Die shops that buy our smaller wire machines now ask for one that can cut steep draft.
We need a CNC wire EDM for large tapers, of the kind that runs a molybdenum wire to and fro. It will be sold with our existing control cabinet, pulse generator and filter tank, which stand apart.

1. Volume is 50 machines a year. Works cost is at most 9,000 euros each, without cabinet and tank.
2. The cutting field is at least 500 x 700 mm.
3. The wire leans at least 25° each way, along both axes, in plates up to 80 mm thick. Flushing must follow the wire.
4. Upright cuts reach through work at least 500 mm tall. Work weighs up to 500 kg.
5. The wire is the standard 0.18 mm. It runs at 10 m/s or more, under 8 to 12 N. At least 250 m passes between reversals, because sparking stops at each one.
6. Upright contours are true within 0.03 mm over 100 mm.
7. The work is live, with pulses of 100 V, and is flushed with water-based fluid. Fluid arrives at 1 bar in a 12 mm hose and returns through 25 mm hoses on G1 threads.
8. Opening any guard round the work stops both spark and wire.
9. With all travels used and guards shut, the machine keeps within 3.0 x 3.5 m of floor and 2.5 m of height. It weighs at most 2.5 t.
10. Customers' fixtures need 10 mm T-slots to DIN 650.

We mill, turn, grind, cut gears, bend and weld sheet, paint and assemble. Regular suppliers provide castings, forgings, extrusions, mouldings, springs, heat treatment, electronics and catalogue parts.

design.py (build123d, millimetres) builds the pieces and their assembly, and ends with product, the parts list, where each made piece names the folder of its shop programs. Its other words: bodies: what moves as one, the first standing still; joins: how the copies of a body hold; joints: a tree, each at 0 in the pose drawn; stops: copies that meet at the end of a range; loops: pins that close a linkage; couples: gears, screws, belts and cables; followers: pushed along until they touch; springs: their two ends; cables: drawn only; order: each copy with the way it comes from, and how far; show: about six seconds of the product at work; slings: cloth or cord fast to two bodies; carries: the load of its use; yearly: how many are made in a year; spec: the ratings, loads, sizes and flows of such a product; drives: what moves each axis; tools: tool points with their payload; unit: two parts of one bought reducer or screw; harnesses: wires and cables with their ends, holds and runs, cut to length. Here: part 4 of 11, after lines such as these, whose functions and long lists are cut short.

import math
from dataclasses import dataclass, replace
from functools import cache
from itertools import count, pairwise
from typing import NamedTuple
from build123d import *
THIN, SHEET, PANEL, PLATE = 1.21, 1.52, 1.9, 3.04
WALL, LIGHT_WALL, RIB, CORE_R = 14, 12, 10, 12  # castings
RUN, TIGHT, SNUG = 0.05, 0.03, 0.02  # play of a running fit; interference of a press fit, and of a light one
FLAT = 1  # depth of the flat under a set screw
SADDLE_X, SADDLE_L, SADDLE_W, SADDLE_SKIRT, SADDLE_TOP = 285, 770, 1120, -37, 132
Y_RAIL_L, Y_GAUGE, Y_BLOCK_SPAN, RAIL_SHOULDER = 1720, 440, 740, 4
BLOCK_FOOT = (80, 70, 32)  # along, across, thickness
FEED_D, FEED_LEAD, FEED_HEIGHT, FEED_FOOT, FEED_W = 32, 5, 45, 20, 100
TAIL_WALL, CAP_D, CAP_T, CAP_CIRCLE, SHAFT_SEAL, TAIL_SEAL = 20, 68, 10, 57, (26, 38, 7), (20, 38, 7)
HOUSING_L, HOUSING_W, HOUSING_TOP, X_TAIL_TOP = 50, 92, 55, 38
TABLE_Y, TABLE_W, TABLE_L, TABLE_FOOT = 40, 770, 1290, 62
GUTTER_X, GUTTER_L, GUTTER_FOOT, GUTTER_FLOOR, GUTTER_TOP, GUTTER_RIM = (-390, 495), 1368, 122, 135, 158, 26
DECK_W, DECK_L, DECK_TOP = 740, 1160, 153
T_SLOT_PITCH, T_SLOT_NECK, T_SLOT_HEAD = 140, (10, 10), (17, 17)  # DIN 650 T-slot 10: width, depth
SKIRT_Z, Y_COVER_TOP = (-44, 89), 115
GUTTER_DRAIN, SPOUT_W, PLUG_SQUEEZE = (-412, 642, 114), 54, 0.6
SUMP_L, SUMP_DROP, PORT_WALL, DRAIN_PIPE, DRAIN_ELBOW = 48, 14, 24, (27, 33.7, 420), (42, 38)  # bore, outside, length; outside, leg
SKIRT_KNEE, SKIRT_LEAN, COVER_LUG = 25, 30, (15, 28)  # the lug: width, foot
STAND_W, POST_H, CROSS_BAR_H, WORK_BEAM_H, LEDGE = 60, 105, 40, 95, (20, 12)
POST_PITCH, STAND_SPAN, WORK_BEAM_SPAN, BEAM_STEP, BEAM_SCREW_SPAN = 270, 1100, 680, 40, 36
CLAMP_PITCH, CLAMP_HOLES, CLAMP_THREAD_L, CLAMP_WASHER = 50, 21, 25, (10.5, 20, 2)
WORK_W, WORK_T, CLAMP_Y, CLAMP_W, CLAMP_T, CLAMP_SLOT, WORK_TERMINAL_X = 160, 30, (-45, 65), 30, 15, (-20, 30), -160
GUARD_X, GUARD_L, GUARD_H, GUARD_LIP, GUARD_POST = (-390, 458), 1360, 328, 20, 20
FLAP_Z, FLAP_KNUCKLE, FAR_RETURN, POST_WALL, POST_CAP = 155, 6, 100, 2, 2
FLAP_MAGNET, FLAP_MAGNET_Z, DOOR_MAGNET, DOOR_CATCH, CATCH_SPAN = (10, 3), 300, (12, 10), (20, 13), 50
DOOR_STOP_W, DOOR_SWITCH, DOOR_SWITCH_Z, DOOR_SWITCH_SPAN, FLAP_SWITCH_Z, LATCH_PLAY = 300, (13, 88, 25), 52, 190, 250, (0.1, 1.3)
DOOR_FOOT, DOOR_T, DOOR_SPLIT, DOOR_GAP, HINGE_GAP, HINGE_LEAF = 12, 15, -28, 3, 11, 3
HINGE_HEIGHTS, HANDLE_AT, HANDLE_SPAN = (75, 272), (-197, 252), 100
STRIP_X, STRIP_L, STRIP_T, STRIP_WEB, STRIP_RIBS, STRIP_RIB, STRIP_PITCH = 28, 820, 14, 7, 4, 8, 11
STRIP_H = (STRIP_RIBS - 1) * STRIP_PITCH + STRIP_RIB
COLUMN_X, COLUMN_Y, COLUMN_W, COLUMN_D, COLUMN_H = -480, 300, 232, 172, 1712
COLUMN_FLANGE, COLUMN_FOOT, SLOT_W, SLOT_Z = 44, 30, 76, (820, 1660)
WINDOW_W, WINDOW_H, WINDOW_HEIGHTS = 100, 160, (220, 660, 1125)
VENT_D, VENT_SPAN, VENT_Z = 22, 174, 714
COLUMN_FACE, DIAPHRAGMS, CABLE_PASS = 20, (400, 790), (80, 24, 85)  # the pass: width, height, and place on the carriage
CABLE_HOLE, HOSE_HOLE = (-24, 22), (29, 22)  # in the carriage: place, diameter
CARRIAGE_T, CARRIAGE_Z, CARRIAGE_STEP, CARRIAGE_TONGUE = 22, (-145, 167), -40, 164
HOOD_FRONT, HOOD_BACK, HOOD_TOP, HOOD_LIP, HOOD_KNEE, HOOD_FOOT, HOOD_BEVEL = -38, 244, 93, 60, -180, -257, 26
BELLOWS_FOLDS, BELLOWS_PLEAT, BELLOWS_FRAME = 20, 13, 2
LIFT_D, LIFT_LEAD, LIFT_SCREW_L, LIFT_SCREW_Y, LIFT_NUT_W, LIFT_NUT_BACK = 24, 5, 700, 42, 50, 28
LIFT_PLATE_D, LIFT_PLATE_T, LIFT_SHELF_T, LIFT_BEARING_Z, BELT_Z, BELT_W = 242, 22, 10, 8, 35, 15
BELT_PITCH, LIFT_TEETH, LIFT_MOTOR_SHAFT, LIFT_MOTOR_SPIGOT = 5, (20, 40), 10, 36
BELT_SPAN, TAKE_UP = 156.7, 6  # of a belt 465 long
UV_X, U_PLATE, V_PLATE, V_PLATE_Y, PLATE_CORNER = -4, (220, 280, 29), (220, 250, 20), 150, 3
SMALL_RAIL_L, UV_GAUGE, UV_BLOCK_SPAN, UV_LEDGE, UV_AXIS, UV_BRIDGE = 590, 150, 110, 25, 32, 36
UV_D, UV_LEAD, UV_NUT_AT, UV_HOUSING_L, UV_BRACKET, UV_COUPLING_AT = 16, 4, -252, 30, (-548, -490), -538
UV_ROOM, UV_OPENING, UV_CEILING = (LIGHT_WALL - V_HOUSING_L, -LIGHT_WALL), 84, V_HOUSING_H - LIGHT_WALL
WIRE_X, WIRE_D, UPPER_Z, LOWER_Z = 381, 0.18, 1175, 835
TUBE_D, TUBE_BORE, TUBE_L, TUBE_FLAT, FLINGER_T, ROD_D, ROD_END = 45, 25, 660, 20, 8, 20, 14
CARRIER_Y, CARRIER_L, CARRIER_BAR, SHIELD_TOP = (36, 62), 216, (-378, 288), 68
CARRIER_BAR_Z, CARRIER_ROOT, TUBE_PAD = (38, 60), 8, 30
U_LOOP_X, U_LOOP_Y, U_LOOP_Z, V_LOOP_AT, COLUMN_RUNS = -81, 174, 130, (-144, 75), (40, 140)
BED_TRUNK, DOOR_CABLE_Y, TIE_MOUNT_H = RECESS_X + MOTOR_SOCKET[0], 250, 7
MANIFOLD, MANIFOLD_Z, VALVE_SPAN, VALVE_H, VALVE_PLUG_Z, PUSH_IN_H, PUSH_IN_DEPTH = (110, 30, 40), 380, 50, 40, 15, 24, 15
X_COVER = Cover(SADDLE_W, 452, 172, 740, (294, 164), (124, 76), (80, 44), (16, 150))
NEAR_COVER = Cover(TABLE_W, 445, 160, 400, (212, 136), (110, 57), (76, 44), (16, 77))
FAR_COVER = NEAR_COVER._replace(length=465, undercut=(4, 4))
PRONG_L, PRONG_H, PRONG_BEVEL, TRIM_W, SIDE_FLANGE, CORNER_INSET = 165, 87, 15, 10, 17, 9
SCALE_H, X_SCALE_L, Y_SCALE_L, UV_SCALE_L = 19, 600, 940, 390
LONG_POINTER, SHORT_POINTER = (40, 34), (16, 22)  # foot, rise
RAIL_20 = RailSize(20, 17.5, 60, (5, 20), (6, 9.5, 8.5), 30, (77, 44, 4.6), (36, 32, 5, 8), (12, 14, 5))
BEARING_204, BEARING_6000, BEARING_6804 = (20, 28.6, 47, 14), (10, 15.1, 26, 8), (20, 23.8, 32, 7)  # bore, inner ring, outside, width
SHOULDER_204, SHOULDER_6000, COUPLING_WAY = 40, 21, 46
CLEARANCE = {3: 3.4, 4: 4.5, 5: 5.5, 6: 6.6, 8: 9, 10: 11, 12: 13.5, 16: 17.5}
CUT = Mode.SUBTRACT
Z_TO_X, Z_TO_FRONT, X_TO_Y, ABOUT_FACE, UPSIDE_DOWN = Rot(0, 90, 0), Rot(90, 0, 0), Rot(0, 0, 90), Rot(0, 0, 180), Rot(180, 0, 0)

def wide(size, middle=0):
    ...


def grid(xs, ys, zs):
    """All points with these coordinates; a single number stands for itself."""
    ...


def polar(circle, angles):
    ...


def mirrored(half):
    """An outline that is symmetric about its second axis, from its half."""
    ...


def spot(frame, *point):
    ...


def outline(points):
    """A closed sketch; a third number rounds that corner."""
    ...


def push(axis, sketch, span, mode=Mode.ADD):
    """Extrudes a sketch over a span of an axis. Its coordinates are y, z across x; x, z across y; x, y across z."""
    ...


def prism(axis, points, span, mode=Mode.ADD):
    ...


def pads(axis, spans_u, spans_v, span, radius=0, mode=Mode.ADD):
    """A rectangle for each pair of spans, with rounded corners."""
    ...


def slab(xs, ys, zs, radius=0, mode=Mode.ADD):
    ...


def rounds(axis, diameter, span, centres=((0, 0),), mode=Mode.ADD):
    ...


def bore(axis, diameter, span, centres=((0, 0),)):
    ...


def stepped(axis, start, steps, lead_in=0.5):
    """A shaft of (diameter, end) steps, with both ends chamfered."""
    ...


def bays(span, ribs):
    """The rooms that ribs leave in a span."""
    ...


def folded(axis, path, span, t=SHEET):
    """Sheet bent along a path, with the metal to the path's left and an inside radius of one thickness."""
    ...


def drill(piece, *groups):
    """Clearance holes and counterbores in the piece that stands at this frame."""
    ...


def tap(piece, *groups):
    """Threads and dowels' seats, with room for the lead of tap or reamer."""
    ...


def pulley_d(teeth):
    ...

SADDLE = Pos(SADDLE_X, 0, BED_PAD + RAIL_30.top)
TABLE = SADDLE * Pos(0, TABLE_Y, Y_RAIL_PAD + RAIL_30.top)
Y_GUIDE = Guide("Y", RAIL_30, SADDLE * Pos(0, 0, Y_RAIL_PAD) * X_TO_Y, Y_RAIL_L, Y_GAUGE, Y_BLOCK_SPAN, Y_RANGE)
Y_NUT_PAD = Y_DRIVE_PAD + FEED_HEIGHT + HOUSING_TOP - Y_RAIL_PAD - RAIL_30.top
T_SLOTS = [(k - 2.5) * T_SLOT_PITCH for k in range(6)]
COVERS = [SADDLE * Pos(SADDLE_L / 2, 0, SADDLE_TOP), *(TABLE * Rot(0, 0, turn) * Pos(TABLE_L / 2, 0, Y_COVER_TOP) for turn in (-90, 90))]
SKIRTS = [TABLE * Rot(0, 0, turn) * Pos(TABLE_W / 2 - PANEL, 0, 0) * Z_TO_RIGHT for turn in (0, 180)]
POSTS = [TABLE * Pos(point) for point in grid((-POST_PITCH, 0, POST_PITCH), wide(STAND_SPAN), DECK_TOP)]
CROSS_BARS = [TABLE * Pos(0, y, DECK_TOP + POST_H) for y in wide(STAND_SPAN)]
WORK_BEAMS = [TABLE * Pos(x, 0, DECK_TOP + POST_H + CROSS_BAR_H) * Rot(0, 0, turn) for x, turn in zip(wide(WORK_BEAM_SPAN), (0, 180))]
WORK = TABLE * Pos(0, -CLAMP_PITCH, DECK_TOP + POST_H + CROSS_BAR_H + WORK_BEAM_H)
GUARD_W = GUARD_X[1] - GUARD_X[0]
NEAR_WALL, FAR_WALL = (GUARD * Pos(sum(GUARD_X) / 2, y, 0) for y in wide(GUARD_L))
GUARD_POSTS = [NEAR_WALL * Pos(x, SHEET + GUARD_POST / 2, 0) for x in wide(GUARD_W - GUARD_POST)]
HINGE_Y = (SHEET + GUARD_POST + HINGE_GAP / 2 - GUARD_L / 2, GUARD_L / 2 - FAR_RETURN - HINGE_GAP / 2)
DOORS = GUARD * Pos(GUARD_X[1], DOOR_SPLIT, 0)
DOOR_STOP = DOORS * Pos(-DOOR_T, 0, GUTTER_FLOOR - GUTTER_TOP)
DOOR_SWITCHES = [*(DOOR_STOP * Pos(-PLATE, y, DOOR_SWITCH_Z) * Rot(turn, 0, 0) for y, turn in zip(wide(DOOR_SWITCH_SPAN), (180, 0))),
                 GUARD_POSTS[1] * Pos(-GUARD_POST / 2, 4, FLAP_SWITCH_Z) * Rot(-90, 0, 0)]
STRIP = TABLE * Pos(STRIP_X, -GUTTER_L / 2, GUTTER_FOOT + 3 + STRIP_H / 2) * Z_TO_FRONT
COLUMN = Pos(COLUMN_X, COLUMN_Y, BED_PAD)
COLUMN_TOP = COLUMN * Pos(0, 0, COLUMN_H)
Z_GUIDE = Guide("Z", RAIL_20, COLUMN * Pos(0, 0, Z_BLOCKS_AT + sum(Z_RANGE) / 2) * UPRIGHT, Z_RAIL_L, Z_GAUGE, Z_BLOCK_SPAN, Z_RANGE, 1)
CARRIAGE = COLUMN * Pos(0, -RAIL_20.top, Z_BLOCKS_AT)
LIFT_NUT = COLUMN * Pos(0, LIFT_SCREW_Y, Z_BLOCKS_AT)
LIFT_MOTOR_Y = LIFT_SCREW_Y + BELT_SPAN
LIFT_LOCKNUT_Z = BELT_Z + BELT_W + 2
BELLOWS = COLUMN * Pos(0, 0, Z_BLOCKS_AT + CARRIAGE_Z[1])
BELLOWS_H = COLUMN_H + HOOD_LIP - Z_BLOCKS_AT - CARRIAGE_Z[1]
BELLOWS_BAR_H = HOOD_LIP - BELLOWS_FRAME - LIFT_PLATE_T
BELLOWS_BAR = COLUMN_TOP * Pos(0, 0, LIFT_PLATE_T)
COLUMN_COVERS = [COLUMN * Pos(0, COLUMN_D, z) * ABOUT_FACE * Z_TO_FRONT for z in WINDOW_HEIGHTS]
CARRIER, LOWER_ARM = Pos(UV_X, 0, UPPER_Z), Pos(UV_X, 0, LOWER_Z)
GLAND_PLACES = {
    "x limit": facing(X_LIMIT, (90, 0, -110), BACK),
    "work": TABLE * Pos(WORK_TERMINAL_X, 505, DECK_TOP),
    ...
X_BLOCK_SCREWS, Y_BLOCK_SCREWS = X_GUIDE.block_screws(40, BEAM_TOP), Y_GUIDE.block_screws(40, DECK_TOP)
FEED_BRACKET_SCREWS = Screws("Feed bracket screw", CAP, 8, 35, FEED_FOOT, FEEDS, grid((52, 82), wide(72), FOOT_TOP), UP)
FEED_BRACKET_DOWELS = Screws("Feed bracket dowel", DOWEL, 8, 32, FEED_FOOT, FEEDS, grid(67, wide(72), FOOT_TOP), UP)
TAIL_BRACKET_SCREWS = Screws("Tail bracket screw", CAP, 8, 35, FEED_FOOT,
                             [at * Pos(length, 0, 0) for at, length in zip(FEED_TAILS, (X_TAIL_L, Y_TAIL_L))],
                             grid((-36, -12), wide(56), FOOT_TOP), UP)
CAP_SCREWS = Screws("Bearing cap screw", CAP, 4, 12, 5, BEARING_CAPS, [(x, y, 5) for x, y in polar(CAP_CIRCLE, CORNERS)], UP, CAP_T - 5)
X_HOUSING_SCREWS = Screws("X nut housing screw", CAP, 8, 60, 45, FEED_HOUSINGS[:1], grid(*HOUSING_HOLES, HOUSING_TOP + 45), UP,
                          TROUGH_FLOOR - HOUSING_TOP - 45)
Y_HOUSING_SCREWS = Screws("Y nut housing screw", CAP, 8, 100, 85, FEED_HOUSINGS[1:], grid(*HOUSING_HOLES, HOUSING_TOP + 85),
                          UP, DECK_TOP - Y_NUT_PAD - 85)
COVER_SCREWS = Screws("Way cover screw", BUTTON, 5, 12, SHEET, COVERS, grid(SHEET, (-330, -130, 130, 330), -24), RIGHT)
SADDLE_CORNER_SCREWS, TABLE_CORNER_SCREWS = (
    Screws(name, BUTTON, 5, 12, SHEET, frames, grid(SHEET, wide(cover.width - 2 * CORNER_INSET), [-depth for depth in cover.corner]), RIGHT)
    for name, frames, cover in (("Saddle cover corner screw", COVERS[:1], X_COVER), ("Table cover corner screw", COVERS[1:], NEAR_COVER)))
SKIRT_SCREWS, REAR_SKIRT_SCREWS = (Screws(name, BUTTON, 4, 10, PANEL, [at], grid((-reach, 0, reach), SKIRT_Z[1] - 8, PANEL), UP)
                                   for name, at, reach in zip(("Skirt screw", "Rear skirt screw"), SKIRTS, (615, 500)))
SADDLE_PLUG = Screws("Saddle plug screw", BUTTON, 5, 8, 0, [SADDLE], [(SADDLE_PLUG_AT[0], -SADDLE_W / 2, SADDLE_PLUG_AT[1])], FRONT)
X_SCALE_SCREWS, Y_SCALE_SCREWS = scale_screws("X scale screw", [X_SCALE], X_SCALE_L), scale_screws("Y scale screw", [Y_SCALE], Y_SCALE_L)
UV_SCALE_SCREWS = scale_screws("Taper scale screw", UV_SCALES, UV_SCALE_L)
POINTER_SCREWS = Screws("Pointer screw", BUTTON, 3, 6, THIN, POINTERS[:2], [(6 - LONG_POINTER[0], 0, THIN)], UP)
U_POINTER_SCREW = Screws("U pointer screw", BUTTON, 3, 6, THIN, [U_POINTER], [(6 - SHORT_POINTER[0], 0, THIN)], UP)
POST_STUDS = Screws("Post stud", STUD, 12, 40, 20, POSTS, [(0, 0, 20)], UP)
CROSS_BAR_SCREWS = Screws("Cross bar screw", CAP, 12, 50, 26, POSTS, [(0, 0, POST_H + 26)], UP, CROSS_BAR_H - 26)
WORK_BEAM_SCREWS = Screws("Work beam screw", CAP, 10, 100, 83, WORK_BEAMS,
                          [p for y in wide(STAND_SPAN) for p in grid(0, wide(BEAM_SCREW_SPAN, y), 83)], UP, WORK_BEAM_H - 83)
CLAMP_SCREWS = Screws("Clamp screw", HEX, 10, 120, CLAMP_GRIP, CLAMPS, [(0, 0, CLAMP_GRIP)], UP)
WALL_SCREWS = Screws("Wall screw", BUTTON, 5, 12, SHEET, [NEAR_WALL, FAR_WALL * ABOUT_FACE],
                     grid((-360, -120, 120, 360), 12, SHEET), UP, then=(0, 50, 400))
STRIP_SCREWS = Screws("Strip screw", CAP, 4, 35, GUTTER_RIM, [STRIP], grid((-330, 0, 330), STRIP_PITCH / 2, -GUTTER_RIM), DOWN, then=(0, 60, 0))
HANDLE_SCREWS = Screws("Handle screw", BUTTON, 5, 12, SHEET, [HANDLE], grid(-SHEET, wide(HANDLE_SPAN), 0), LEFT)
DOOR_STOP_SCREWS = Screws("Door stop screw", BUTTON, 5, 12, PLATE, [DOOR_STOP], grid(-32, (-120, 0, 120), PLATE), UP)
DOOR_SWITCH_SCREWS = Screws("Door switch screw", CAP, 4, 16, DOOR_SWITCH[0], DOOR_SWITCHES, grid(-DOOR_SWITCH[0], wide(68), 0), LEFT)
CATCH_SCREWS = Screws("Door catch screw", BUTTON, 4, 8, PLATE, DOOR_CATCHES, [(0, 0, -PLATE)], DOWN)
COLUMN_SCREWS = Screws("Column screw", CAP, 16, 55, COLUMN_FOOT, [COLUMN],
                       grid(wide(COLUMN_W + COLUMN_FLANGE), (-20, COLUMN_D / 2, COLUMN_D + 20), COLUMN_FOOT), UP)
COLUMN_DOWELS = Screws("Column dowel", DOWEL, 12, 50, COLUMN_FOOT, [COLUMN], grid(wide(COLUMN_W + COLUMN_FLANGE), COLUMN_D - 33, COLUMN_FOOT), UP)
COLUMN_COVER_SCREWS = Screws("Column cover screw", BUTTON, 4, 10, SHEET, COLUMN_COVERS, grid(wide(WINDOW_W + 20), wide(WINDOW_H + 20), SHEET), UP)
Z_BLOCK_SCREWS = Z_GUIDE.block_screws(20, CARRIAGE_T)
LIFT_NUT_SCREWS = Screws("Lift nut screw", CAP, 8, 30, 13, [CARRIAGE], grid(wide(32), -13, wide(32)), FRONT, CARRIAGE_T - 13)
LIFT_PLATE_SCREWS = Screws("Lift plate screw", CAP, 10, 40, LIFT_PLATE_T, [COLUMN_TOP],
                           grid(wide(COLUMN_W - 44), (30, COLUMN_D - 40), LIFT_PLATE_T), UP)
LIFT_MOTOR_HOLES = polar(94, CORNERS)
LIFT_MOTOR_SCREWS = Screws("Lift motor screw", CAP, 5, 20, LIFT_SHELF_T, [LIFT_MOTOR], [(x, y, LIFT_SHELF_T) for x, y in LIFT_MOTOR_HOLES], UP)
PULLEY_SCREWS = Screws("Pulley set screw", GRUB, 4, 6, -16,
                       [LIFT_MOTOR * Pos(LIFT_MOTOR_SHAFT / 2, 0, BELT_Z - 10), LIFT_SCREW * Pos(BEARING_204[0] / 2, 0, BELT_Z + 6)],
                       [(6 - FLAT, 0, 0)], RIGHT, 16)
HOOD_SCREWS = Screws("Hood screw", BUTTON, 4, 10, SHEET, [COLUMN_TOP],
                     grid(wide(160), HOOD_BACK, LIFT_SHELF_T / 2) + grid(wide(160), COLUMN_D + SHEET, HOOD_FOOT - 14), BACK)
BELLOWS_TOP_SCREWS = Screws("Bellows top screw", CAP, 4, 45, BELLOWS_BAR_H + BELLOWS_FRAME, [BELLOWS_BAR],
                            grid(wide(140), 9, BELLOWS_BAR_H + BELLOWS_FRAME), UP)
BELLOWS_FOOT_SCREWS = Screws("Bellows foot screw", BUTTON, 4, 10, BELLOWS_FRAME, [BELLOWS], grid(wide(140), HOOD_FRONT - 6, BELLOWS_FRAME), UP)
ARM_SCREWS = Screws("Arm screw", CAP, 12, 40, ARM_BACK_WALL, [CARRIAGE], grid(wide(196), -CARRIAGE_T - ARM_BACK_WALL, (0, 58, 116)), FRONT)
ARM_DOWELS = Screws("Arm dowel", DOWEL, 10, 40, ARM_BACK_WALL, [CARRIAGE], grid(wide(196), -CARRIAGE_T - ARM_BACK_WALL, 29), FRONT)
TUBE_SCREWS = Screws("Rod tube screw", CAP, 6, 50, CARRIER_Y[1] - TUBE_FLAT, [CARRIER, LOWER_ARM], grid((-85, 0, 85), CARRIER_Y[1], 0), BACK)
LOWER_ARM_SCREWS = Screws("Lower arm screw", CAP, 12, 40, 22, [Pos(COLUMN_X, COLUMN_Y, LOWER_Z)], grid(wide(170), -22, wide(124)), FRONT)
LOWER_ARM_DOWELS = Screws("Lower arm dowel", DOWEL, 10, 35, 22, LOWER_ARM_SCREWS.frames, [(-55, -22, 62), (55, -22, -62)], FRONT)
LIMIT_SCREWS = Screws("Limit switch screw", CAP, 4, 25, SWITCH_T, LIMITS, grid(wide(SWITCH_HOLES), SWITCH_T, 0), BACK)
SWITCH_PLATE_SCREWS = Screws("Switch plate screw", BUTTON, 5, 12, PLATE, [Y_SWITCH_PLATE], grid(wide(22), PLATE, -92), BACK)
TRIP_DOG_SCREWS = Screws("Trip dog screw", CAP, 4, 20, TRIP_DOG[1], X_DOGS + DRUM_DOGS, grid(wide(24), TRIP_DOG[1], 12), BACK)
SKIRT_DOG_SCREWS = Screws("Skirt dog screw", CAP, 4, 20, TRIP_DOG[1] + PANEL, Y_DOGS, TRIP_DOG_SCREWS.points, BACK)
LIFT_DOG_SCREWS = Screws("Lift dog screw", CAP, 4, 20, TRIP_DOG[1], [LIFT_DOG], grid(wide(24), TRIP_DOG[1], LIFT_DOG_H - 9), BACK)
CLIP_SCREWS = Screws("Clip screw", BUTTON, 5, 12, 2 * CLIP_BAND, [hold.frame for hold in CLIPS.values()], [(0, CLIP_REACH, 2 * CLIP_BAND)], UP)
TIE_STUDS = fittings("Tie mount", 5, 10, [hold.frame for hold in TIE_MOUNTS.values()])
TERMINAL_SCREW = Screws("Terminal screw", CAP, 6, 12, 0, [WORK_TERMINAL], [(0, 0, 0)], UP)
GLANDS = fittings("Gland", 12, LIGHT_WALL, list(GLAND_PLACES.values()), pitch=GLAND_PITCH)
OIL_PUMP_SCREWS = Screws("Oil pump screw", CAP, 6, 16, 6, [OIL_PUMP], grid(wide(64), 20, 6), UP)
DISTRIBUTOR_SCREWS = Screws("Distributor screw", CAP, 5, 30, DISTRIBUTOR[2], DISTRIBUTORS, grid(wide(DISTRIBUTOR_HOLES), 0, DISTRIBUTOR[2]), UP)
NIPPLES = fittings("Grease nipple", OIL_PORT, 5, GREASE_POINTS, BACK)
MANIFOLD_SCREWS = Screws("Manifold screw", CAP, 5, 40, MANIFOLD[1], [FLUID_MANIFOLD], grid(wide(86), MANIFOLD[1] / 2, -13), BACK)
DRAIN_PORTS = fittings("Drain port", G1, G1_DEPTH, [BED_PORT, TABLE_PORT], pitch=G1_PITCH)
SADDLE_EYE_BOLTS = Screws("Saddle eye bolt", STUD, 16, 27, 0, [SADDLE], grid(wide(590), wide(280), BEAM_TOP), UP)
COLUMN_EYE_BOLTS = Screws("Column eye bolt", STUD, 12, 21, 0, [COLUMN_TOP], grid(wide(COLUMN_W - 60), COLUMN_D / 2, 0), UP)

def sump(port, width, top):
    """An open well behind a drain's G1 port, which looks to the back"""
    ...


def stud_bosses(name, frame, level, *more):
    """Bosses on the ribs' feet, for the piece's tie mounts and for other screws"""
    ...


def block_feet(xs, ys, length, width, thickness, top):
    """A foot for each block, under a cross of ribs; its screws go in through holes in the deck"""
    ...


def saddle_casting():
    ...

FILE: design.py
def make_saddle():
    with BuildPart() as part:
        add(saddle_casting())
        drill(SADDLE, X_BLOCK_SCREWS, X_HOUSING_SCREWS)
        tap(SADDLE, Y_GUIDE.screws, Y_GUIDE.buffers, FEED_BRACKET_SCREWS, FEED_BRACKET_DOWELS, TAIL_BRACKET_SCREWS, COVER_SCREWS, X_SCALE_SCREWS,
            POINTER_SCREWS, LIMIT_SCREWS, TRIP_DOG_SCREWS, CLIP_SCREWS, TIE_STUDS, OIL_PUMP_SCREWS, DISTRIBUTOR_SCREWS, SADDLE_EYE_BOLTS,
            SADDLE_CORNER_SCREWS, SWITCH_PLATE_SCREWS, SADDLE_PLUG)
    return part.part

@cache
def table_casting():
    body_w, inside_x, (spout_x, spout_y, _) = TABLE_W - 2 * PANEL, wide(DECK_W - 2 * WALL), GUTTER_DRAIN
    with BuildPart() as part:
        slab(GUTTER_X, wide(GUTTER_L), (GUTTER_FOOT, GUTTER_TOP), 16)
        slab((GUTTER_X[0] + RIB, GUTTER_X[1] - WALL), wide(GUTTER_L - 2 * GUTTER_RIM), (GUTTER_FLOOR, GUTTER_TOP), 8, CUT)
        slab(wide(body_w), wide(TABLE_L), (TABLE_FOOT, GUTTER_FOOT))
        slab(wide(DECK_W), wide(DECK_L), (GUTTER_FLOOR, DECK_TOP), 8)
        # Ribs, bands under the T-slots, and bosses
        rooms_x = bays(inside_x, wide(Y_GAUGE))
        pads("z", rooms_x, bays(wide(STAND_SPAN - RIB), (-Y_BLOCK_SPAN / 2, -125, 125, Y_BLOCK_SPAN / 2)), (0, DECK_TOP - WALL), CORE_R, CUT)
        pads("z", rooms_x, [(side * (STAND_SPAN + RIB) / 2, side * (TABLE_L / 2 - WALL)) for side in (-1, 1)], (0, GUTTER_FOOT), CORE_R, CUT)
        pads("z", [inside_x], [wide(T_SLOT_HEAD[0] + 2 * RIB, y) for y in T_SLOTS], (DECK_TOP - T_SLOT_HEAD[1] - RIB, DECK_TOP - WALL))
        block_feet(wide(Y_GAUGE), wide(Y_BLOCK_SPAN), *BLOCK_FOOT[1::-1], BLOCK_FOOT[2], DECK_TOP)
        slab(wide(FEED_W), wide(HOUSING_L + 10), (Y_NUT_PAD, DECK_TOP), 8)
        rounds("z", 40, (GUTTER_FOOT - 8, DECK_TOP), [p[:2] for p in grid((-POST_PITCH, 0, POST_PITCH), wide(STAND_SPAN), 0)])
        stud_bosses("Table", TABLE, TABLE_FOOT, *DISTRIBUTOR_SCREWS.seats()[2:])
        rounds("z", 22, (TABLE_FOOT, DECK_TOP), [(0, DOOR_CABLE_Y)])
        # Lugs for the covers' sides, and a spout that takes the gutter's drain past the saddle
        lug_w, lug_foot = COVER_LUG
        pads("z", [wide(lug_w, x) for x in wide(body_w - lug_w)], [wide(20, y) for y in wide(TABLE_L - 20)], (lug_foot, TABLE_FOOT))
        slab((spout_x, GUTTER_X[0] + RIB), (spout_y - PORT_WALL - SUMP_L, spout_y - RIB), (GUTTER_DRAIN[2] - SUMP_DROP - 9, GUTTER_FOOT))
        sump(GUTTER_DRAIN, SPOUT_W, GUTTER_TOP)
        slab((spout_x, GUTTER_X[0] + RIB), wide(SUMP_L - 12, spout_y - PORT_WALL - SUMP_L / 2), (GUTTER_FLOOR, GUTTER_TOP), mode=CUT)
    return part.part


def t_slot_line(y):
    (neck, lip), (head, depth) = T_SLOT_NECK, T_SLOT_HEAD
    return [(y + u, DECK_TOP - v) for u, v in mirrored([(neck / 2, -1), (neck / 2, lip), (head / 2, lip), (head / 2, depth)])]


def make_table():
    """The posts' threads also take eye bolts."""
    with BuildPart() as part:
        add(table_casting())
        push("x", Sketch([outline(t_slot_line(y)).face() for y in T_SLOTS]), wide(DECK_W), CUT)
        drill(TABLE, Y_BLOCK_SCREWS, Y_HOUSING_SCREWS, STRIP_SCREWS)
        tap(TABLE, COVER_SCREWS, SKIRT_SCREWS, POST_STUDS, WALL_SCREWS, DOOR_STOP_SCREWS, CLIP_SCREWS, TIE_STUDS,
            DISTRIBUTOR_SCREWS, GLANDS, DRAIN_PORTS, TABLE_CORNER_SCREWS, REAR_SKIRT_SCREWS)
    return part.part


@cache
def make_plug(hole):
    """Keeps the fluid out of a key's hole or a core's vent."""
    with BuildPart() as part:
        rounds("z", hole + PLUG_SQUEEZE, (-5, 0))
    return part.part


def way_cover(cover, frame):
    """One blank: the top with two sides, two bevelled noses, the apron in the notch, and mounting flanges on top and sides."""
    half, notch, tip, bend = cover.width / 2, cover.notch / 2, cover.length, 2 * SHEET
    root, brow = tip - PRONG_L, tip - PRONG_BEVEL
    with BuildPart() as part:
        folded("x", [(half, -cover.height), (half, 0), (-half, 0), (-half, -cover.height)], (bend, brow - bend))
        slab((root - bend, tip), wide(cover.notch), (-bend, 0), mode=CUT)
        for side in (-1, 1):
            prism("y", [(brow - bend, -bend), (brow + bend, -bend), (tip, -PRONG_BEVEL), (tip, -cover.height), (brow - bend, -cover.height)],
                  (side * half, side * (half - SHEET)))
            folded("y", [(tip, -PRONG_H), (tip, -PRONG_BEVEL), (brow, 0), (root, 0)], (side * notch, side * (half - bend)))
            slab((tip - SHEET, tip), (side * notch, side * (half - SHEET - 0.3)), (-PRONG_H, -PRONG_BEVEL - bend))
        prism("y", [(tip - cover.undercut[0], -cover.height), (tip, -cover.height), (tip, cover.undercut[1] - cover.height)], wide(cover.width), CUT)
        apron_w, apron_h = cover.apron
        folded("y", [(root, -apron_h), (root, 0), (root - 20, 0)], wide(cover.notch - 1))
        for side in (-1, 1):
            prism("x", [(side * notch, -PRONG_H), (side * notch, -apron_h), (side * apron_w / 2, -apron_h)], (root - bend, root), CUT)
        slab((root - bend, root), wide(cover.tunnel[0]), (-apron_h, -cover.tunnel[1]), mode=CUT)
        folded("y", [(20, 0), (0, 0), (0, -36)], wide(cover.width - 2 * SIDE_FLANGE - 4))
        for side in (-1, 1):
            folded("z", [(20, side * half), (0, side * half), (0, side * (half - SIDE_FLANGE))][::side], (-cover.corner[1] - 10, -2 * bend))
        drill(frame, COVER_SCREWS, SADDLE_CORNER_SCREWS, TABLE_CORNER_SCREWS)
    return part.part


def make_saddle_cover():
    return way_cover(X_COVER, COVERS[0])


def make_near_table_cover():
    return way_cover(NEAR_COVER, COVERS[1])


def make_far_table_cover():
    return way_cover(FAR_COVER, COVERS[2])


@cache
def make_cover_cheek():
    with BuildPart() as part:
        prism("y", [(-PRONG_L, 0), (-PRONG_BEVEL, 0, 2 * SHEET), (0, -PRONG_BEVEL, 2 * SHEET), (0, -PRONG_H), (-PRONG_L, -PRONG_H)], wide(SHEET))
    return part.part


def tunnel_trim(cover):
    width, roof = cover.tunnel
    with BuildPart() as part:
        slab((0, PLATE), wide(width + 2 * TRIM_W), (-cover.apron[1], TRIM_W - roof))
        slab((0, PLATE), wide(width), (-cover.apron[1], -roof), mode=CUT)
    return part.part


def make_saddle_cover_trim():
    return tunnel_trim(X_COVER)


def make_table_cover_trim():
    return tunnel_trim(NEAR_COVER)


def make_table_skirt():
    with BuildPart() as part:
        slab(wide(TABLE_L - 2), SKIRT_Z, (0, PANEL), 2)
        drill(SKIRTS[0], SKIRT_SCREWS)
        tap(SKIRTS[0], Y_SCALE_SCREWS)
    return part.part


def make_rear_skirt():
    """Its foot leans in, out of the swing rod's way"""
    foot, top = SKIRT_Z
    with BuildPart() as part:
        folded("x", [(top, PANEL), (SKIRT_KNEE, PANEL), (foot, PANEL - (SKIRT_KNEE - foot) * math.tan(math.radians(SKIRT_LEAN)))],
               wide(TABLE_L - 2), PANEL)
        drill(SKIRTS[1], REAR_SKIRT_SCREWS, SKIRT_DOG_SCREWS)
    return part.part


def scale_strip(length, screws):
    """A strip with a tick at every 10 and a long one at every 50."""
    count = int((length / 2 - 5) // 10)
    with BuildPart() as part:
        slab(wide(length), (0, SCALE_H), (0, THIN), 1)
        with BuildSketch(Plane.XY.offset(THIN)):
            for every, height in ((1, 5), (5, 9)):
                with Locations(*[(10 * k, 1) for k in range(-count, count + 1) if k % every == 0]):
                    Rectangle(0.4, height, align=(Align.CENTER, Align.MIN))
        extrude(amount=-0.3, mode=CUT)
        drill(screws.frames[0], screws)
    return part.part


def make_x_scale():
    return scale_strip(X_SCALE_L, X_SCALE_SCREWS)


def make_y_scale():
    return scale_strip(Y_SCALE_L, Y_SCALE_SCREWS)


@cache
def make_taper_scale():
    return scale_strip(UV_SCALE_L, UV_SCALE_SCREWS)


def pointer(foot, rise, screws):
    with BuildPart() as part:
        folded("y", [(-foot, 0), (0, 0), (0, rise + 4)], wide(14), THIN)
        prism("x", mirrored([(7, 0), (7, rise - 8), (0.6, rise + 4)]), (-foot, 0), Mode.INTERSECT)
        drill(screws.frames[0], screws)
    return part.part


@cache
def make_pointer():
    return pointer(*LONG_POINTER, POINTER_SCREWS)


def make_u_pointer():
    return pointer(*SHORT_POINTER, U_POINTER_SCREW)


# ---------------------------------------------------------------- Work stand

@cache
def make_insulating_post():
    """Its two threads don't meet, so the work is insulated from the table."""
    with BuildPart() as part:
        stepped("z", 0, [(STAND_W, POST_H)], 1)
        bore("z", POST_STUDS.d, (0, POST_STUDS.grip + 6))
        tap(POSTS[0], CROSS_BAR_SCREWS)
    return part.part


@cache
def make_cross_bar():
    """Two rows of threads let the beams be set to the work's length."""
    with BuildPart() as part:
        slab(wide(WORK_BEAM_SPAN + STAND_W), wide(STAND_W), (0, CROSS_BAR_H))
        with Locations((0, 0, CROSS_BAR_H)), GridLocations(BEAM_STEP, BEAM_SCREW_SPAN, WORK_BEAM_SPAN // BEAM_STEP + 1, 2):
            Hole(WORK_BEAM_SCREWS.d / 2, 23)
        drill(CROSS_BARS[0], CROSS_BAR_SCREWS)
        tap(CROSS_BARS[1], TERMINAL_SCREW)
    return part.part


@cache
def make_work_beam():
    """Plates lie on its top, and the tallest work on its ledge. The clamps' screws run down through it."""
    with BuildPart() as part:
        slab(wide(STAND_W), wide(STAND_SPAN + STAND_W), (0, WORK_BEAM_H))
        slab((STAND_W / 2, STAND_W / 2 + LEDGE[0]), wide(STAND_SPAN + STAND_W), (0, LEDGE[1]))
        with Locations(UPSIDE_DOWN), GridLocations(0, CLAMP_PITCH, 1, CLAMP_HOLES):
            CounterBoreHole(CLAMP_SCREWS.d / 2, CLEARANCE[CLAMP_SCREWS.d] / 2, WORK_BEAM_H - CLAMP_THREAD_L)
        drill(WORK_BEAMS[0], WORK_BEAM_SCREWS)
    return part.part


@cache
def make_strap_clamp():
    """A slotted strap after DIN 6314. Its heel lies on a jack screw, for work from 12 to 85 thick."""
    (nose, heel), top = CLAMP_Y, WORK_T + CLAMP_T
    with BuildPart() as part:
        prism("x", [(nose, WORK_T), (heel, WORK_T), (heel, top), (nose + 10, top), (nose, top - 10)], wide(CLAMP_W))
        with BuildSketch(), Locations((0, sum(CLAMP_SLOT) / 2)):
            SlotOverall(CLAMP_SLOT[1] - CLAMP_SLOT[0], CLEARANCE[CLAMP_SCREWS.d], 90)
        extrude(amount=top, mode=CUT)
    return part.part


def make_workpiece():
    """A die plate with the opening that the wire is cutting."""
    with BuildPart() as part:
        slab(wide(WORK_BEAM_SPAN + STAND_W), wide(WORK_W), (0, WORK_T))
        bore("z", 100, (0, WORK_T), [(WIRE_X - SADDLE_X, -WORK.position.Y)])
    return part.part


# ---------------------------------------------------------------- Splash guard

def make_near_wall():
    top = FLAP_Z - 1
    with BuildPart() as part:
        folded("x", [(0, top), (0, 0), (GUARD_LIP + 4, 0)], wide(GUARD_W - 2 * GUARD_POST - 4))
        slab(wide(GUARD_W), (0, SHEET), (2 * SHEET, top))
        drill(NEAR_WALL, WALL_SCREWS)
    return part.part


def make_side_flap():
    top = GUARD_H - FLAP_Z
    with BuildPart() as part:
        folded("x", [(GUARD_LIP, top), (0, top), (0, 1)], wide(GUARD_W - 2 * GUARD_POST - 4))
        slab(wide(GUARD_W), (0, SHEET), (1, top - 2 * SHEET))
    return part.part


@cache
def make_guard_post():
    with BuildPart() as part:
        slab(wide(GUARD_POST), wide(GUARD_POST), (0, GUARD_H - POST_CAP), POST_WALL + 0.5)
        slab(wide(GUARD_POST - 2 * POST_WALL), wide(GUARD_POST - 2 * POST_WALL), (0, GUARD_H), 0.5, CUT)
        bore("y", FLAP_MAGNET[0] + 0.1, (-GUARD_POST, 0), [(0, FLAP_MAGNET_Z)])  # for the magnet that keeps the flap shut
        tap(GUARD_POSTS[1], DOOR_SWITCH_SCREWS)
    return part.part


@cache
def make_post_cap():
    with BuildPart() as part:
        slab(wide(GUARD_POST), wide(GUARD_POST), (-POST_CAP, 0), POST_WALL + 0.5)
        slab(wide(GUARD_POST - 2 * POST_WALL), wide(GUARD_POST - 2 * POST_WALL), (-12, 0), 0.5)
        slab(wide(GUARD_POST - 7), wide(GUARD_POST - 7), (-12, -POST_CAP), mode=CUT)
    return part.part


def make_far_wall():
    bend, (rear, front) = 2 * SHEET, wide(GUARD_W)
    with BuildPart() as part:
        folded("x", [(-GUARD_LIP - 4, 0), (0, 0), (0, GUARD_H), (-GUARD_LIP, GUARD_H)], wide(GUARD_W - 2 * bend))
        folded("z", [(front, -FAR_RETURN), (front, 0), (rear, 0), (rear, -2 * GUARD_LIP)], (bend, GUARD_H - bend))
        drill(FAR_WALL, WALL_SCREWS)
    return part.part


def door(edges):
    bend = 2 * SHEET
    with BuildPart() as part:
        folded("y", [(-DOOR_T, DOOR_FOOT), (0, DOOR_FOOT), (0, GUARD_H), (-DOOR_T, GUARD_H)], (edges[0] + bend, edges[1] - bend))
        folded("z", [(-DOOR_T, edges[0]), (0, edges[0]), (0, edges[1]), (-DOOR_T, edges[1])], (DOOR_FOOT + bend, GUARD_H - bend))
        drill(DOORS, HANDLE_SCREWS)
    return part.part


def make_near_door():
    return door((HINGE_Y[0] + HINGE_GAP / 2 - DOOR_SPLIT, -DOOR_GAP / 2))


def make_far_door():
    return door((DOOR_GAP / 2, HINGE_Y[1] - HINGE_GAP / 2 - DOOR_SPLIT))


@cache
def make_hinge_pin_half():
    with BuildPart() as part:
        stepped("z", -30, [(10, 0), (6 - RUN, 22)], 1)
        slab(wide(HINGE_LEAF), (-20, 0), (-28, -1))
    return part.part


@cache
def make_hinge_socket_half():
    with BuildPart() as part:
        stepped("z", 0, [(10, 30)], 1)
        slab(wide(HINGE_LEAF), (0, 20), (1, 28))
        bore("z", 6, (0, 24))
    return part.part


def make_piano_leaf(side):
    """side: -1 for the wall's leaf, which has the pin, 1 for the flap's."""
    radius, knuckle, count = FLAP_KNUCKLE / 2, 40, 21
    with BuildPart() as part:
        rounds("x", FLAP_KNUCKLE, wide(knuckle * count))
        slab(wide(knuckle * count), (radius - 1, radius), (0, side * 9))
        gaps = [wide(knuckle + 1, (k - count // 2) * knuckle) for k in range(side < 0, count, 2)]
        pads("z", gaps, [wide(FLAP_KNUCKLE + 1)], wide(FLAP_KNUCKLE + 1), mode=CUT)
        rounds("x", 3 - RUN, wide(knuckle * count)) if side < 0 else bore("x", 3, wide(knuckle * count))
    return part.part


def make_door_latch():
    """A channel that drops over the top edges of both doors."""
    half, inner = (DOOR_T / 2 + play + SHEET for play in LATCH_PLAY)
    with BuildPart() as part:
        folded("y", [(half, -27), (half, SHEET), (-inner, SHEET), (-inner, -20)], wide(190))
        prism("x", mirrored([(48, -27, 4), (56, -16), (95, -16, 3), (95, SHEET)]), wide(4 * half), Mode.INTERSECT)
    return part.part


@cache
def make_handle():
    half = HANDLE_SPAN / 2
    with BuildPart() as part:
        prism("z", [(0, -half - 11), (38, -half - 8, 12), (38, half + 8, 12), (0, half + 11), (0, half - 10), (27, half - 10, 6),
                    (27, 10 - half, 6), (0, 10 - half)], wide(22))
        bore("x", HANDLE_SCREWS.d, (0, 13), [(y, 0) for y in wide(HANDLE_SPAN)])
    return part.part


def make_door_stop():
    """Stops both doors, and carries a catch and an interlock switch for each"""
    with BuildPart() as part:
        folded("y", [(-44, 0), (0, 0), (0, DOOR_SWITCH_Z + 16)], wide(DOOR_STOP_W), PLATE)
        drill(DOOR_STOP, DOOR_STOP_SCREWS, CATCH_SCREWS)
        tap(DOOR_STOP, DOOR_SWITCH_SCREWS)
    return part.part


@cache
def make_door_catch():
    """A pot magnet that draws the door's steel skin to the stop"""
    diameter, height = DOOR_CATCH
    with BuildPart() as part:
        stepped("z", 0, [(8, height - 6), (diameter, height)], 0.3)
        bore("z", CATCH_SCREWS.d, (0, height - 6))
    return part.part


@cache
def make_door_switch():
    thickness, length, width = DOOR_SWITCH
    with BuildPart() as part:
        pads("x", [wide(length)], [wide(width)], (-thickness, 0), 3)
        drill(DOOR_SWITCHES[0], DOOR_SWITCH_SCREWS)
    return part.part


def make_ribbed_strip():
    """An extrusion with round ribs, screwed on from inside the gutter."""
    crown = STRIP_T - STRIP_RIB / 2
    with BuildPart() as part:
        with BuildSketch(Plane.YZ):
            Rectangle(STRIP_H, STRIP_WEB, align=(Align.CENTER, Align.MIN))
            with Locations((0, crown)), GridLocations(STRIP_PITCH, 0, STRIP_RIBS, 1):
                Rectangle(STRIP_RIB, crown, align=(Align.CENTER, Align.MAX))
                Circle(STRIP_RIB / 2)
        extrude(amount=STRIP_L / 2, both=True)
        tap(STRIP, STRIP_SCREWS)
    return part.part


# ---------------------------------------------------------------- Column and lift

@cache
def column_casting():
    room_x, room_y = wide(COLUMN_W - 2 * LIGHT_WALL), (COLUMN_FACE, COLUMN_D - LIGHT_WALL)
    with BuildPart() as part:
        prism("z", mirrored([(COLUMN_W / 2, 0), (COLUMN_W / 2, COLUMN_D, 3)]), (0, COLUMN_H))
        slab(wide(COLUMN_W + 2 * COLUMN_FLANGE), (-COLUMN_FLANGE, COLUMN_D + COLUMN_FLANGE), (0, COLUMN_FOOT), CORE_R)
        # Core with two diaphragms, its windows in the back, and room for the lift motor
        for room in bays((0, COLUMN_H - 30), DIAPHRAGMS):
            slab(room_x, room_y, room, CORE_R, CUT)
        slab(wide(90), (COLUMN_FACE + 24, COLUMN_D - 40), (0, COLUMN_H), 30, CUT)
        slab(wide(120), (COLUMN_FACE, COLUMN_D - 40), (SLOT_Z[1], COLUMN_H), CORE_R, CUT)
        pads("y", [wide(WINDOW_W)], [wide(WINDOW_H, z) for z in WINDOW_HEIGHTS] + [wide(380, COLUMN_H)], (COLUMN_D - 20, COLUMN_D), 20, CUT)
        pads("y", [wide(SLOT_W)], [SLOT_Z], (0, COLUMN_FACE), CORE_R, CUT)
        # Ways for cables and hose
        pads("z", [(x, x - math.copysign(36, x)) for x in room_x], [(COLUMN_FACE, 2 * COLUMN_RUNS[0] - COLUMN_FACE)], (0, SLOT_Z[0]), CORE_R, CUT)
        pads("y", [wide(30, -VALVE_SPAN / 2 - 5)], [wide(60, MANIFOLD_Z + 135)], (room_y[1], COLUMN_D), CORE_R, CUT)
        x, _, z = spot(COLUMN.inverse() * GLAND_PLACES["lower"])
        bore("y", 40, (LIGHT_WALL, COLUMN_FACE), [(x, z)])
    return part.part


def make_column():
    with BuildPart() as part:
        add(column_casting())
        bore("y", VENT_D, (0, COLUMN_FACE + 2), [(x, VENT_Z) for x in wide(VENT_SPAN)])
        drill(COLUMN, COLUMN_SCREWS, COLUMN_DOWELS)
        tap(COLUMN, Z_GUIDE.screws, Z_GUIDE.buffers, LIFT_PLATE_SCREWS, HOOD_SCREWS, LOWER_ARM_SCREWS, COLUMN_COVER_SCREWS, MANIFOLD_SCREWS,
            LIMIT_SCREWS, TIE_STUDS, GLANDS, COLUMN_EYE_BOLTS, LOWER_ARM_DOWELS)
    return part.part


@cache
def make_column_cover():
    with BuildPart() as part:
        slab(wide(WINDOW_W + 36), wide(WINDOW_H + 36), (0, SHEET), 6)
        drill(COLUMN_COVERS[0], COLUMN_COVER_SCREWS)
    return part.part


def make_lift_carriage():
    foot, top = CARRIAGE_Z
    with BuildPart() as part:
        prism("y", mirrored([(CARRIAGE_TONGUE / 2, foot, 6), (CARRIAGE_TONGUE / 2, CARRIAGE_STEP, 12), (COLUMN_W / 2, CARRIAGE_STEP, 6),
                             (COLUMN_W / 2, top)]), (-CARRIAGE_T, 0))
        for x, d in (CABLE_HOLE, HOSE_HOLE):
            bore("y", d, (-CARRIAGE_T, 0), [(x, CABLE_PASS[2])])
        drill(CARRIAGE, Z_BLOCK_SCREWS, LIFT_NUT_SCREWS)
        tap(CARRIAGE, ARM_SCREWS, ARM_DOWELS, BELLOWS_FOOT_SCREWS, LIFT_DOG_SCREWS)
    return part.part


def make_lift_nut():
    """Reaches from the carriage through the column's slot"""
    with BuildPart() as part:
        slab(wide(LIFT_NUT_W), (-LIFT_SCREW_Y - RAIL_20.top, LIFT_NUT_BACK), wide(LIFT_NUT_W), 2)
        bore("z", LIFT_D, wide(LIFT_NUT_W))
        with Locations(NIPPLES.seats(LIFT_NUT)[0]):
            Hole(1.5, LIFT_NUT_BACK)
        tap(LIFT_NUT, LIFT_NUT_SCREWS, CLIP_SCREWS, NIPPLES)
    return part.part


def make_lift_screw():
    """Tr24 x 5, self-locking; it hangs from its bearing"""
    with BuildPart() as part:
        stepped("z", -LIFT_SCREW_L, [(LIFT_D, LIFT_BEARING_Z), (BEARING_204[0], LIFT_LOCKNUT_Z + 15)], 1)
        slab(wide(2 * FLAT, BEARING_204[0] / 2), wide(LIFT_D), (BELT_Z, BELT_Z + 12), mode=CUT)
    return part.part


def make_lift_plate():
    """Carries the screw's 7204, and the gear motor in slots that tension the belt"""
    width, back = wide(COLUMN_W - 8), HOOD_BACK - SHEET
    with BuildPart() as part:
        slab(width, (back - LIFT_PLATE_D, back), (0, LIFT_PLATE_T))
        slab(width, (LIFT_MOTOR_Y - 50, HOOD_BACK), (LIFT_SHELF_T, LIFT_PLATE_T), mode=CUT)
        bore("z", BEARING_204[2], (LIFT_BEARING_Z, LIFT_PLATE_T), [(0, LIFT_SCREW_Y)])
        bore("z", SHOULDER_204, (0, LIFT_PLATE_T), [(0, LIFT_SCREW_Y)])
        with BuildSketch(), Locations((0, LIFT_MOTOR_Y)):
            SlotCenterToCenter(TAKE_UP, LIFT_MOTOR_SPIGOT + 0.4, 90)
            with Locations(*LIFT_MOTOR_HOLES):
                SlotCenterToCenter(TAKE_UP, CLEARANCE[LIFT_MOTOR_SCREWS.d], 90)
        extrude(amount=LIFT_SHELF_T, mode=CUT)
        drill(COLUMN_TOP, LIFT_PLATE_SCREWS)
        tap(COLUMN_TOP, CAP_SCREWS, HOOD_SCREWS, BELLOWS_TOP_SCREWS)
    return part.part


def make_lift_motor_case():
    with BuildPart() as part:
        slab(wide(80), wide(80), (-56, 0), 5)
        stepped("z", -135, [(78, 0), (LIFT_MOTOR_SPIGOT, 3)], 1)
        bore("z", LIFT_MOTOR_SHAFT + RUN, (-40, 3))
        bore("z", LIFT_MOTOR_SCREWS.d, (-12, 0), LIFT_MOTOR_HOLES)
    return part.part


def make_lift_motor_shaft():
    with BuildPart() as part:
        stepped("z", -40, [(LIFT_MOTOR_SHAFT, BELT_Z)])
        slab(wide(2 * FLAT, LIFT_MOTOR_SHAFT / 2), wide(LIFT_MOTOR_SHAFT), (LIFT_SHELF_T, BELT_Z), mode=CUT)
    return part.part


def make_pulley(frame, teeth, d, hub_from):
    """A flanged 5M timing pulley with a set screw."""
    outside, (low, high) = pulley_d(teeth), (BELT_Z - 0.5, BELT_Z + BELT_W + 0.5)
    with BuildPart() as part:
        stepped("z", hub_from, [(27, low - 1.5), (outside + 6, low), (outside, high), (outside + 6, LIFT_LOCKNUT_Z)], 0.3)
        bore("z", 3, (low, high), polar(outside - 1.2, [360 * k / teeth for k in range(teeth)]))
        bore("z", d, (hub_from, LIFT_LOCKNUT_Z))
        tap(frame, PULLEY_SCREWS)
    return part.part

def make_lift_belt():
    small, large = (pulley_d(teeth) / 2 for teeth in LIFT_TEETH)
    span = LIFT_MOTOR_Y - LIFT_SCREW_Y
    lean = math.asin((large - small) / span)
    with BuildPart() as part:
        with BuildSketch():
            for back, mode in ((1.7, Mode.ADD), (0, CUT)):
                wheels = ((0, large + back), (span, small + back))
                Polygon(*mirrored([(r * math.cos(lean), y + r * math.sin(lean)) for y, r in wheels]), align=None, mode=mode)
                for y, r in wheels:
                    with Locations((0, y)):
                        Circle(r, mode=mode)
        extrude(amount=BELT_W)
    return part.part


def hood_line():
    return [(COLUMN_D + SHEET, HOOD_FOOT), (HOOD_BACK, HOOD_KNEE), (HOOD_BACK, HOOD_TOP - HOOD_BEVEL), (HOOD_BACK - HOOD_BEVEL, HOOD_TOP),
            (HOOD_FRONT + 20, HOOD_TOP), (HOOD_FRONT, HOOD_TOP - 20), (HOOD_FRONT, HOOD_LIP + 0.5)]


def make_hood():
    with BuildPart() as part:
        folded("x", [(COLUMN_D + SHEET, HOOD_FOOT - 24), *hood_line()], wide(COLUMN_W - 2 * SHEET))
        drill(COLUMN_TOP, HOOD_SCREWS)
    return part.part


@cache
def make_hood_side():
    first, *corners, last = hood_line()
    with BuildPart() as part:
        prism("x", [first, *[(*p, 2 * SHEET) for p in corners], last, (1, last[1]), (1, 1), (first[0], 1)], wide(SHEET))
    return part.part


def make_bellows():
    """Pleated cloth, open toward the column, between two thin end frames."""
    def pleat(k):
        half, front = COLUMN_W / 2 - BELLOWS_PLEAT * (1 - k % 2), HOOD_FRONT + BELLOWS_PLEAT * (1 - k % 2)
        return outline([(half, -1), (half, front), (-half, front), (-half, -1), (1 - half, -1), (1 - half, front + 1),
                        (half - 1, front + 1), (half - 1, -1)])

    rise = (BELLOWS_H - 2 * BELLOWS_FRAME) / (2 * BELLOWS_FOLDS)
    with BuildPart() as part:
        loft([Pos(0, 0, BELLOWS_FRAME + k * rise) * pleat(k) for k in range(2 * BELLOWS_FOLDS + 1)], ruled=True)
        slab(wide(COLUMN_W), (HOOD_FRONT - 12, -1), (0, BELLOWS_FRAME))
        slab(wide(COLUMN_W - 40), (-20, 0), (0, BELLOWS_FRAME), mode=CUT)
        slab(wide(COLUMN_W - 6), (HOOD_FRONT, 16), (BELLOWS_H - BELLOWS_FRAME, BELLOWS_H))
        drill(BELLOWS, BELLOWS_TOP_SCREWS, BELLOWS_FOOT_SCREWS)
    return part.part


def make_bellows_bar():
    """Carries the bellows and closes the belt's room"""
    with BuildPart() as part:
        slab(wide(COLUMN_W - 8), (0, 16), (0, BELLOWS_BAR_H))
        bore("z", CAP_D + 8, (0, BELLOWS_BAR_H), [(0, LIFT_SCREW_Y)])
        drill(BELLOWS_BAR, BELLOWS_TOP_SCREWS)
    return part.part


@cache
def lower_arm_casting():
    """Reaches from the column's face round the swing rod and under the work"""
    root, seat = COLUMN_X - UV_X, COLUMN_Y - LOWER_ARM_SCREWS.grip
    near, far, tip = CARRIER_Y[0], 100, CARRIER_L / 2
    with BuildPart() as part:
        prism("z", [(tip, near), (tip, CARRIER_Y[1]), (-tip, CARRIER_Y[1]), (-tip - 60, far), (root + 110, far, 30), (root + 110, seat),
                    (root - 60, seat), (root + 40, 110), (root + 110, near)], wide(70))
        for side in (-1, 1):
            prism("z", [(-tip - 8, near + WALL, 4), (-tip - 64, far - WALL, 8), (root + 96, far - WALL, 30), (root + 96, seat - 4, 8),
                        (root - 40, seat - 4, 8), (root + 52, 118), (root + 116, near + WALL)], (side * WALL / 2, side * 35), CUT)
        pads("y", [wide(COLUMN_W - 12, root)], [wide(160)], (seat, COLUMN_Y), CORE_R)
        slab(wide(CARRIER_L), (TUBE_FLAT, near), wide(TUBE_PAD))
    return part.part


def make_lower_arm():
    with BuildPart() as part:
        add(lower_arm_casting())
        drill(LOWER_ARM, TUBE_SCREWS, LOWER_ARM_SCREWS, LOWER_ARM_DOWELS)
        tap(LOWER_ARM, TIE_STUDS)
    return part.part


# ---------------------------------------------------------------- Upper arm and taper slides

def taper_slide_room(width):
    """The underside of the arm or V housing: rail ledges, the opening for the drive and the bridge that it hangs from"""
    slab(UV_ROOM, wide(width - 2 * LIGHT_WALL), (0, UV_LEDGE), CORE_R, CUT)
    slab(UV_ROOM, wide(UV_OPENING), (0, UV_AXIS + UV_BRIDGE), CORE_R, CUT)
    slab(UV_BRACKET, wide(width - LIGHT_WALL), wide(LIGHT_WALL, UV_AXIS + UV_BRIDGE + LIGHT_WALL / 2))
    pads("x", [wide(20)], [(-20, UV_AXIS + 10)], (-LIGHT_WALL, 0), 8, CUT)
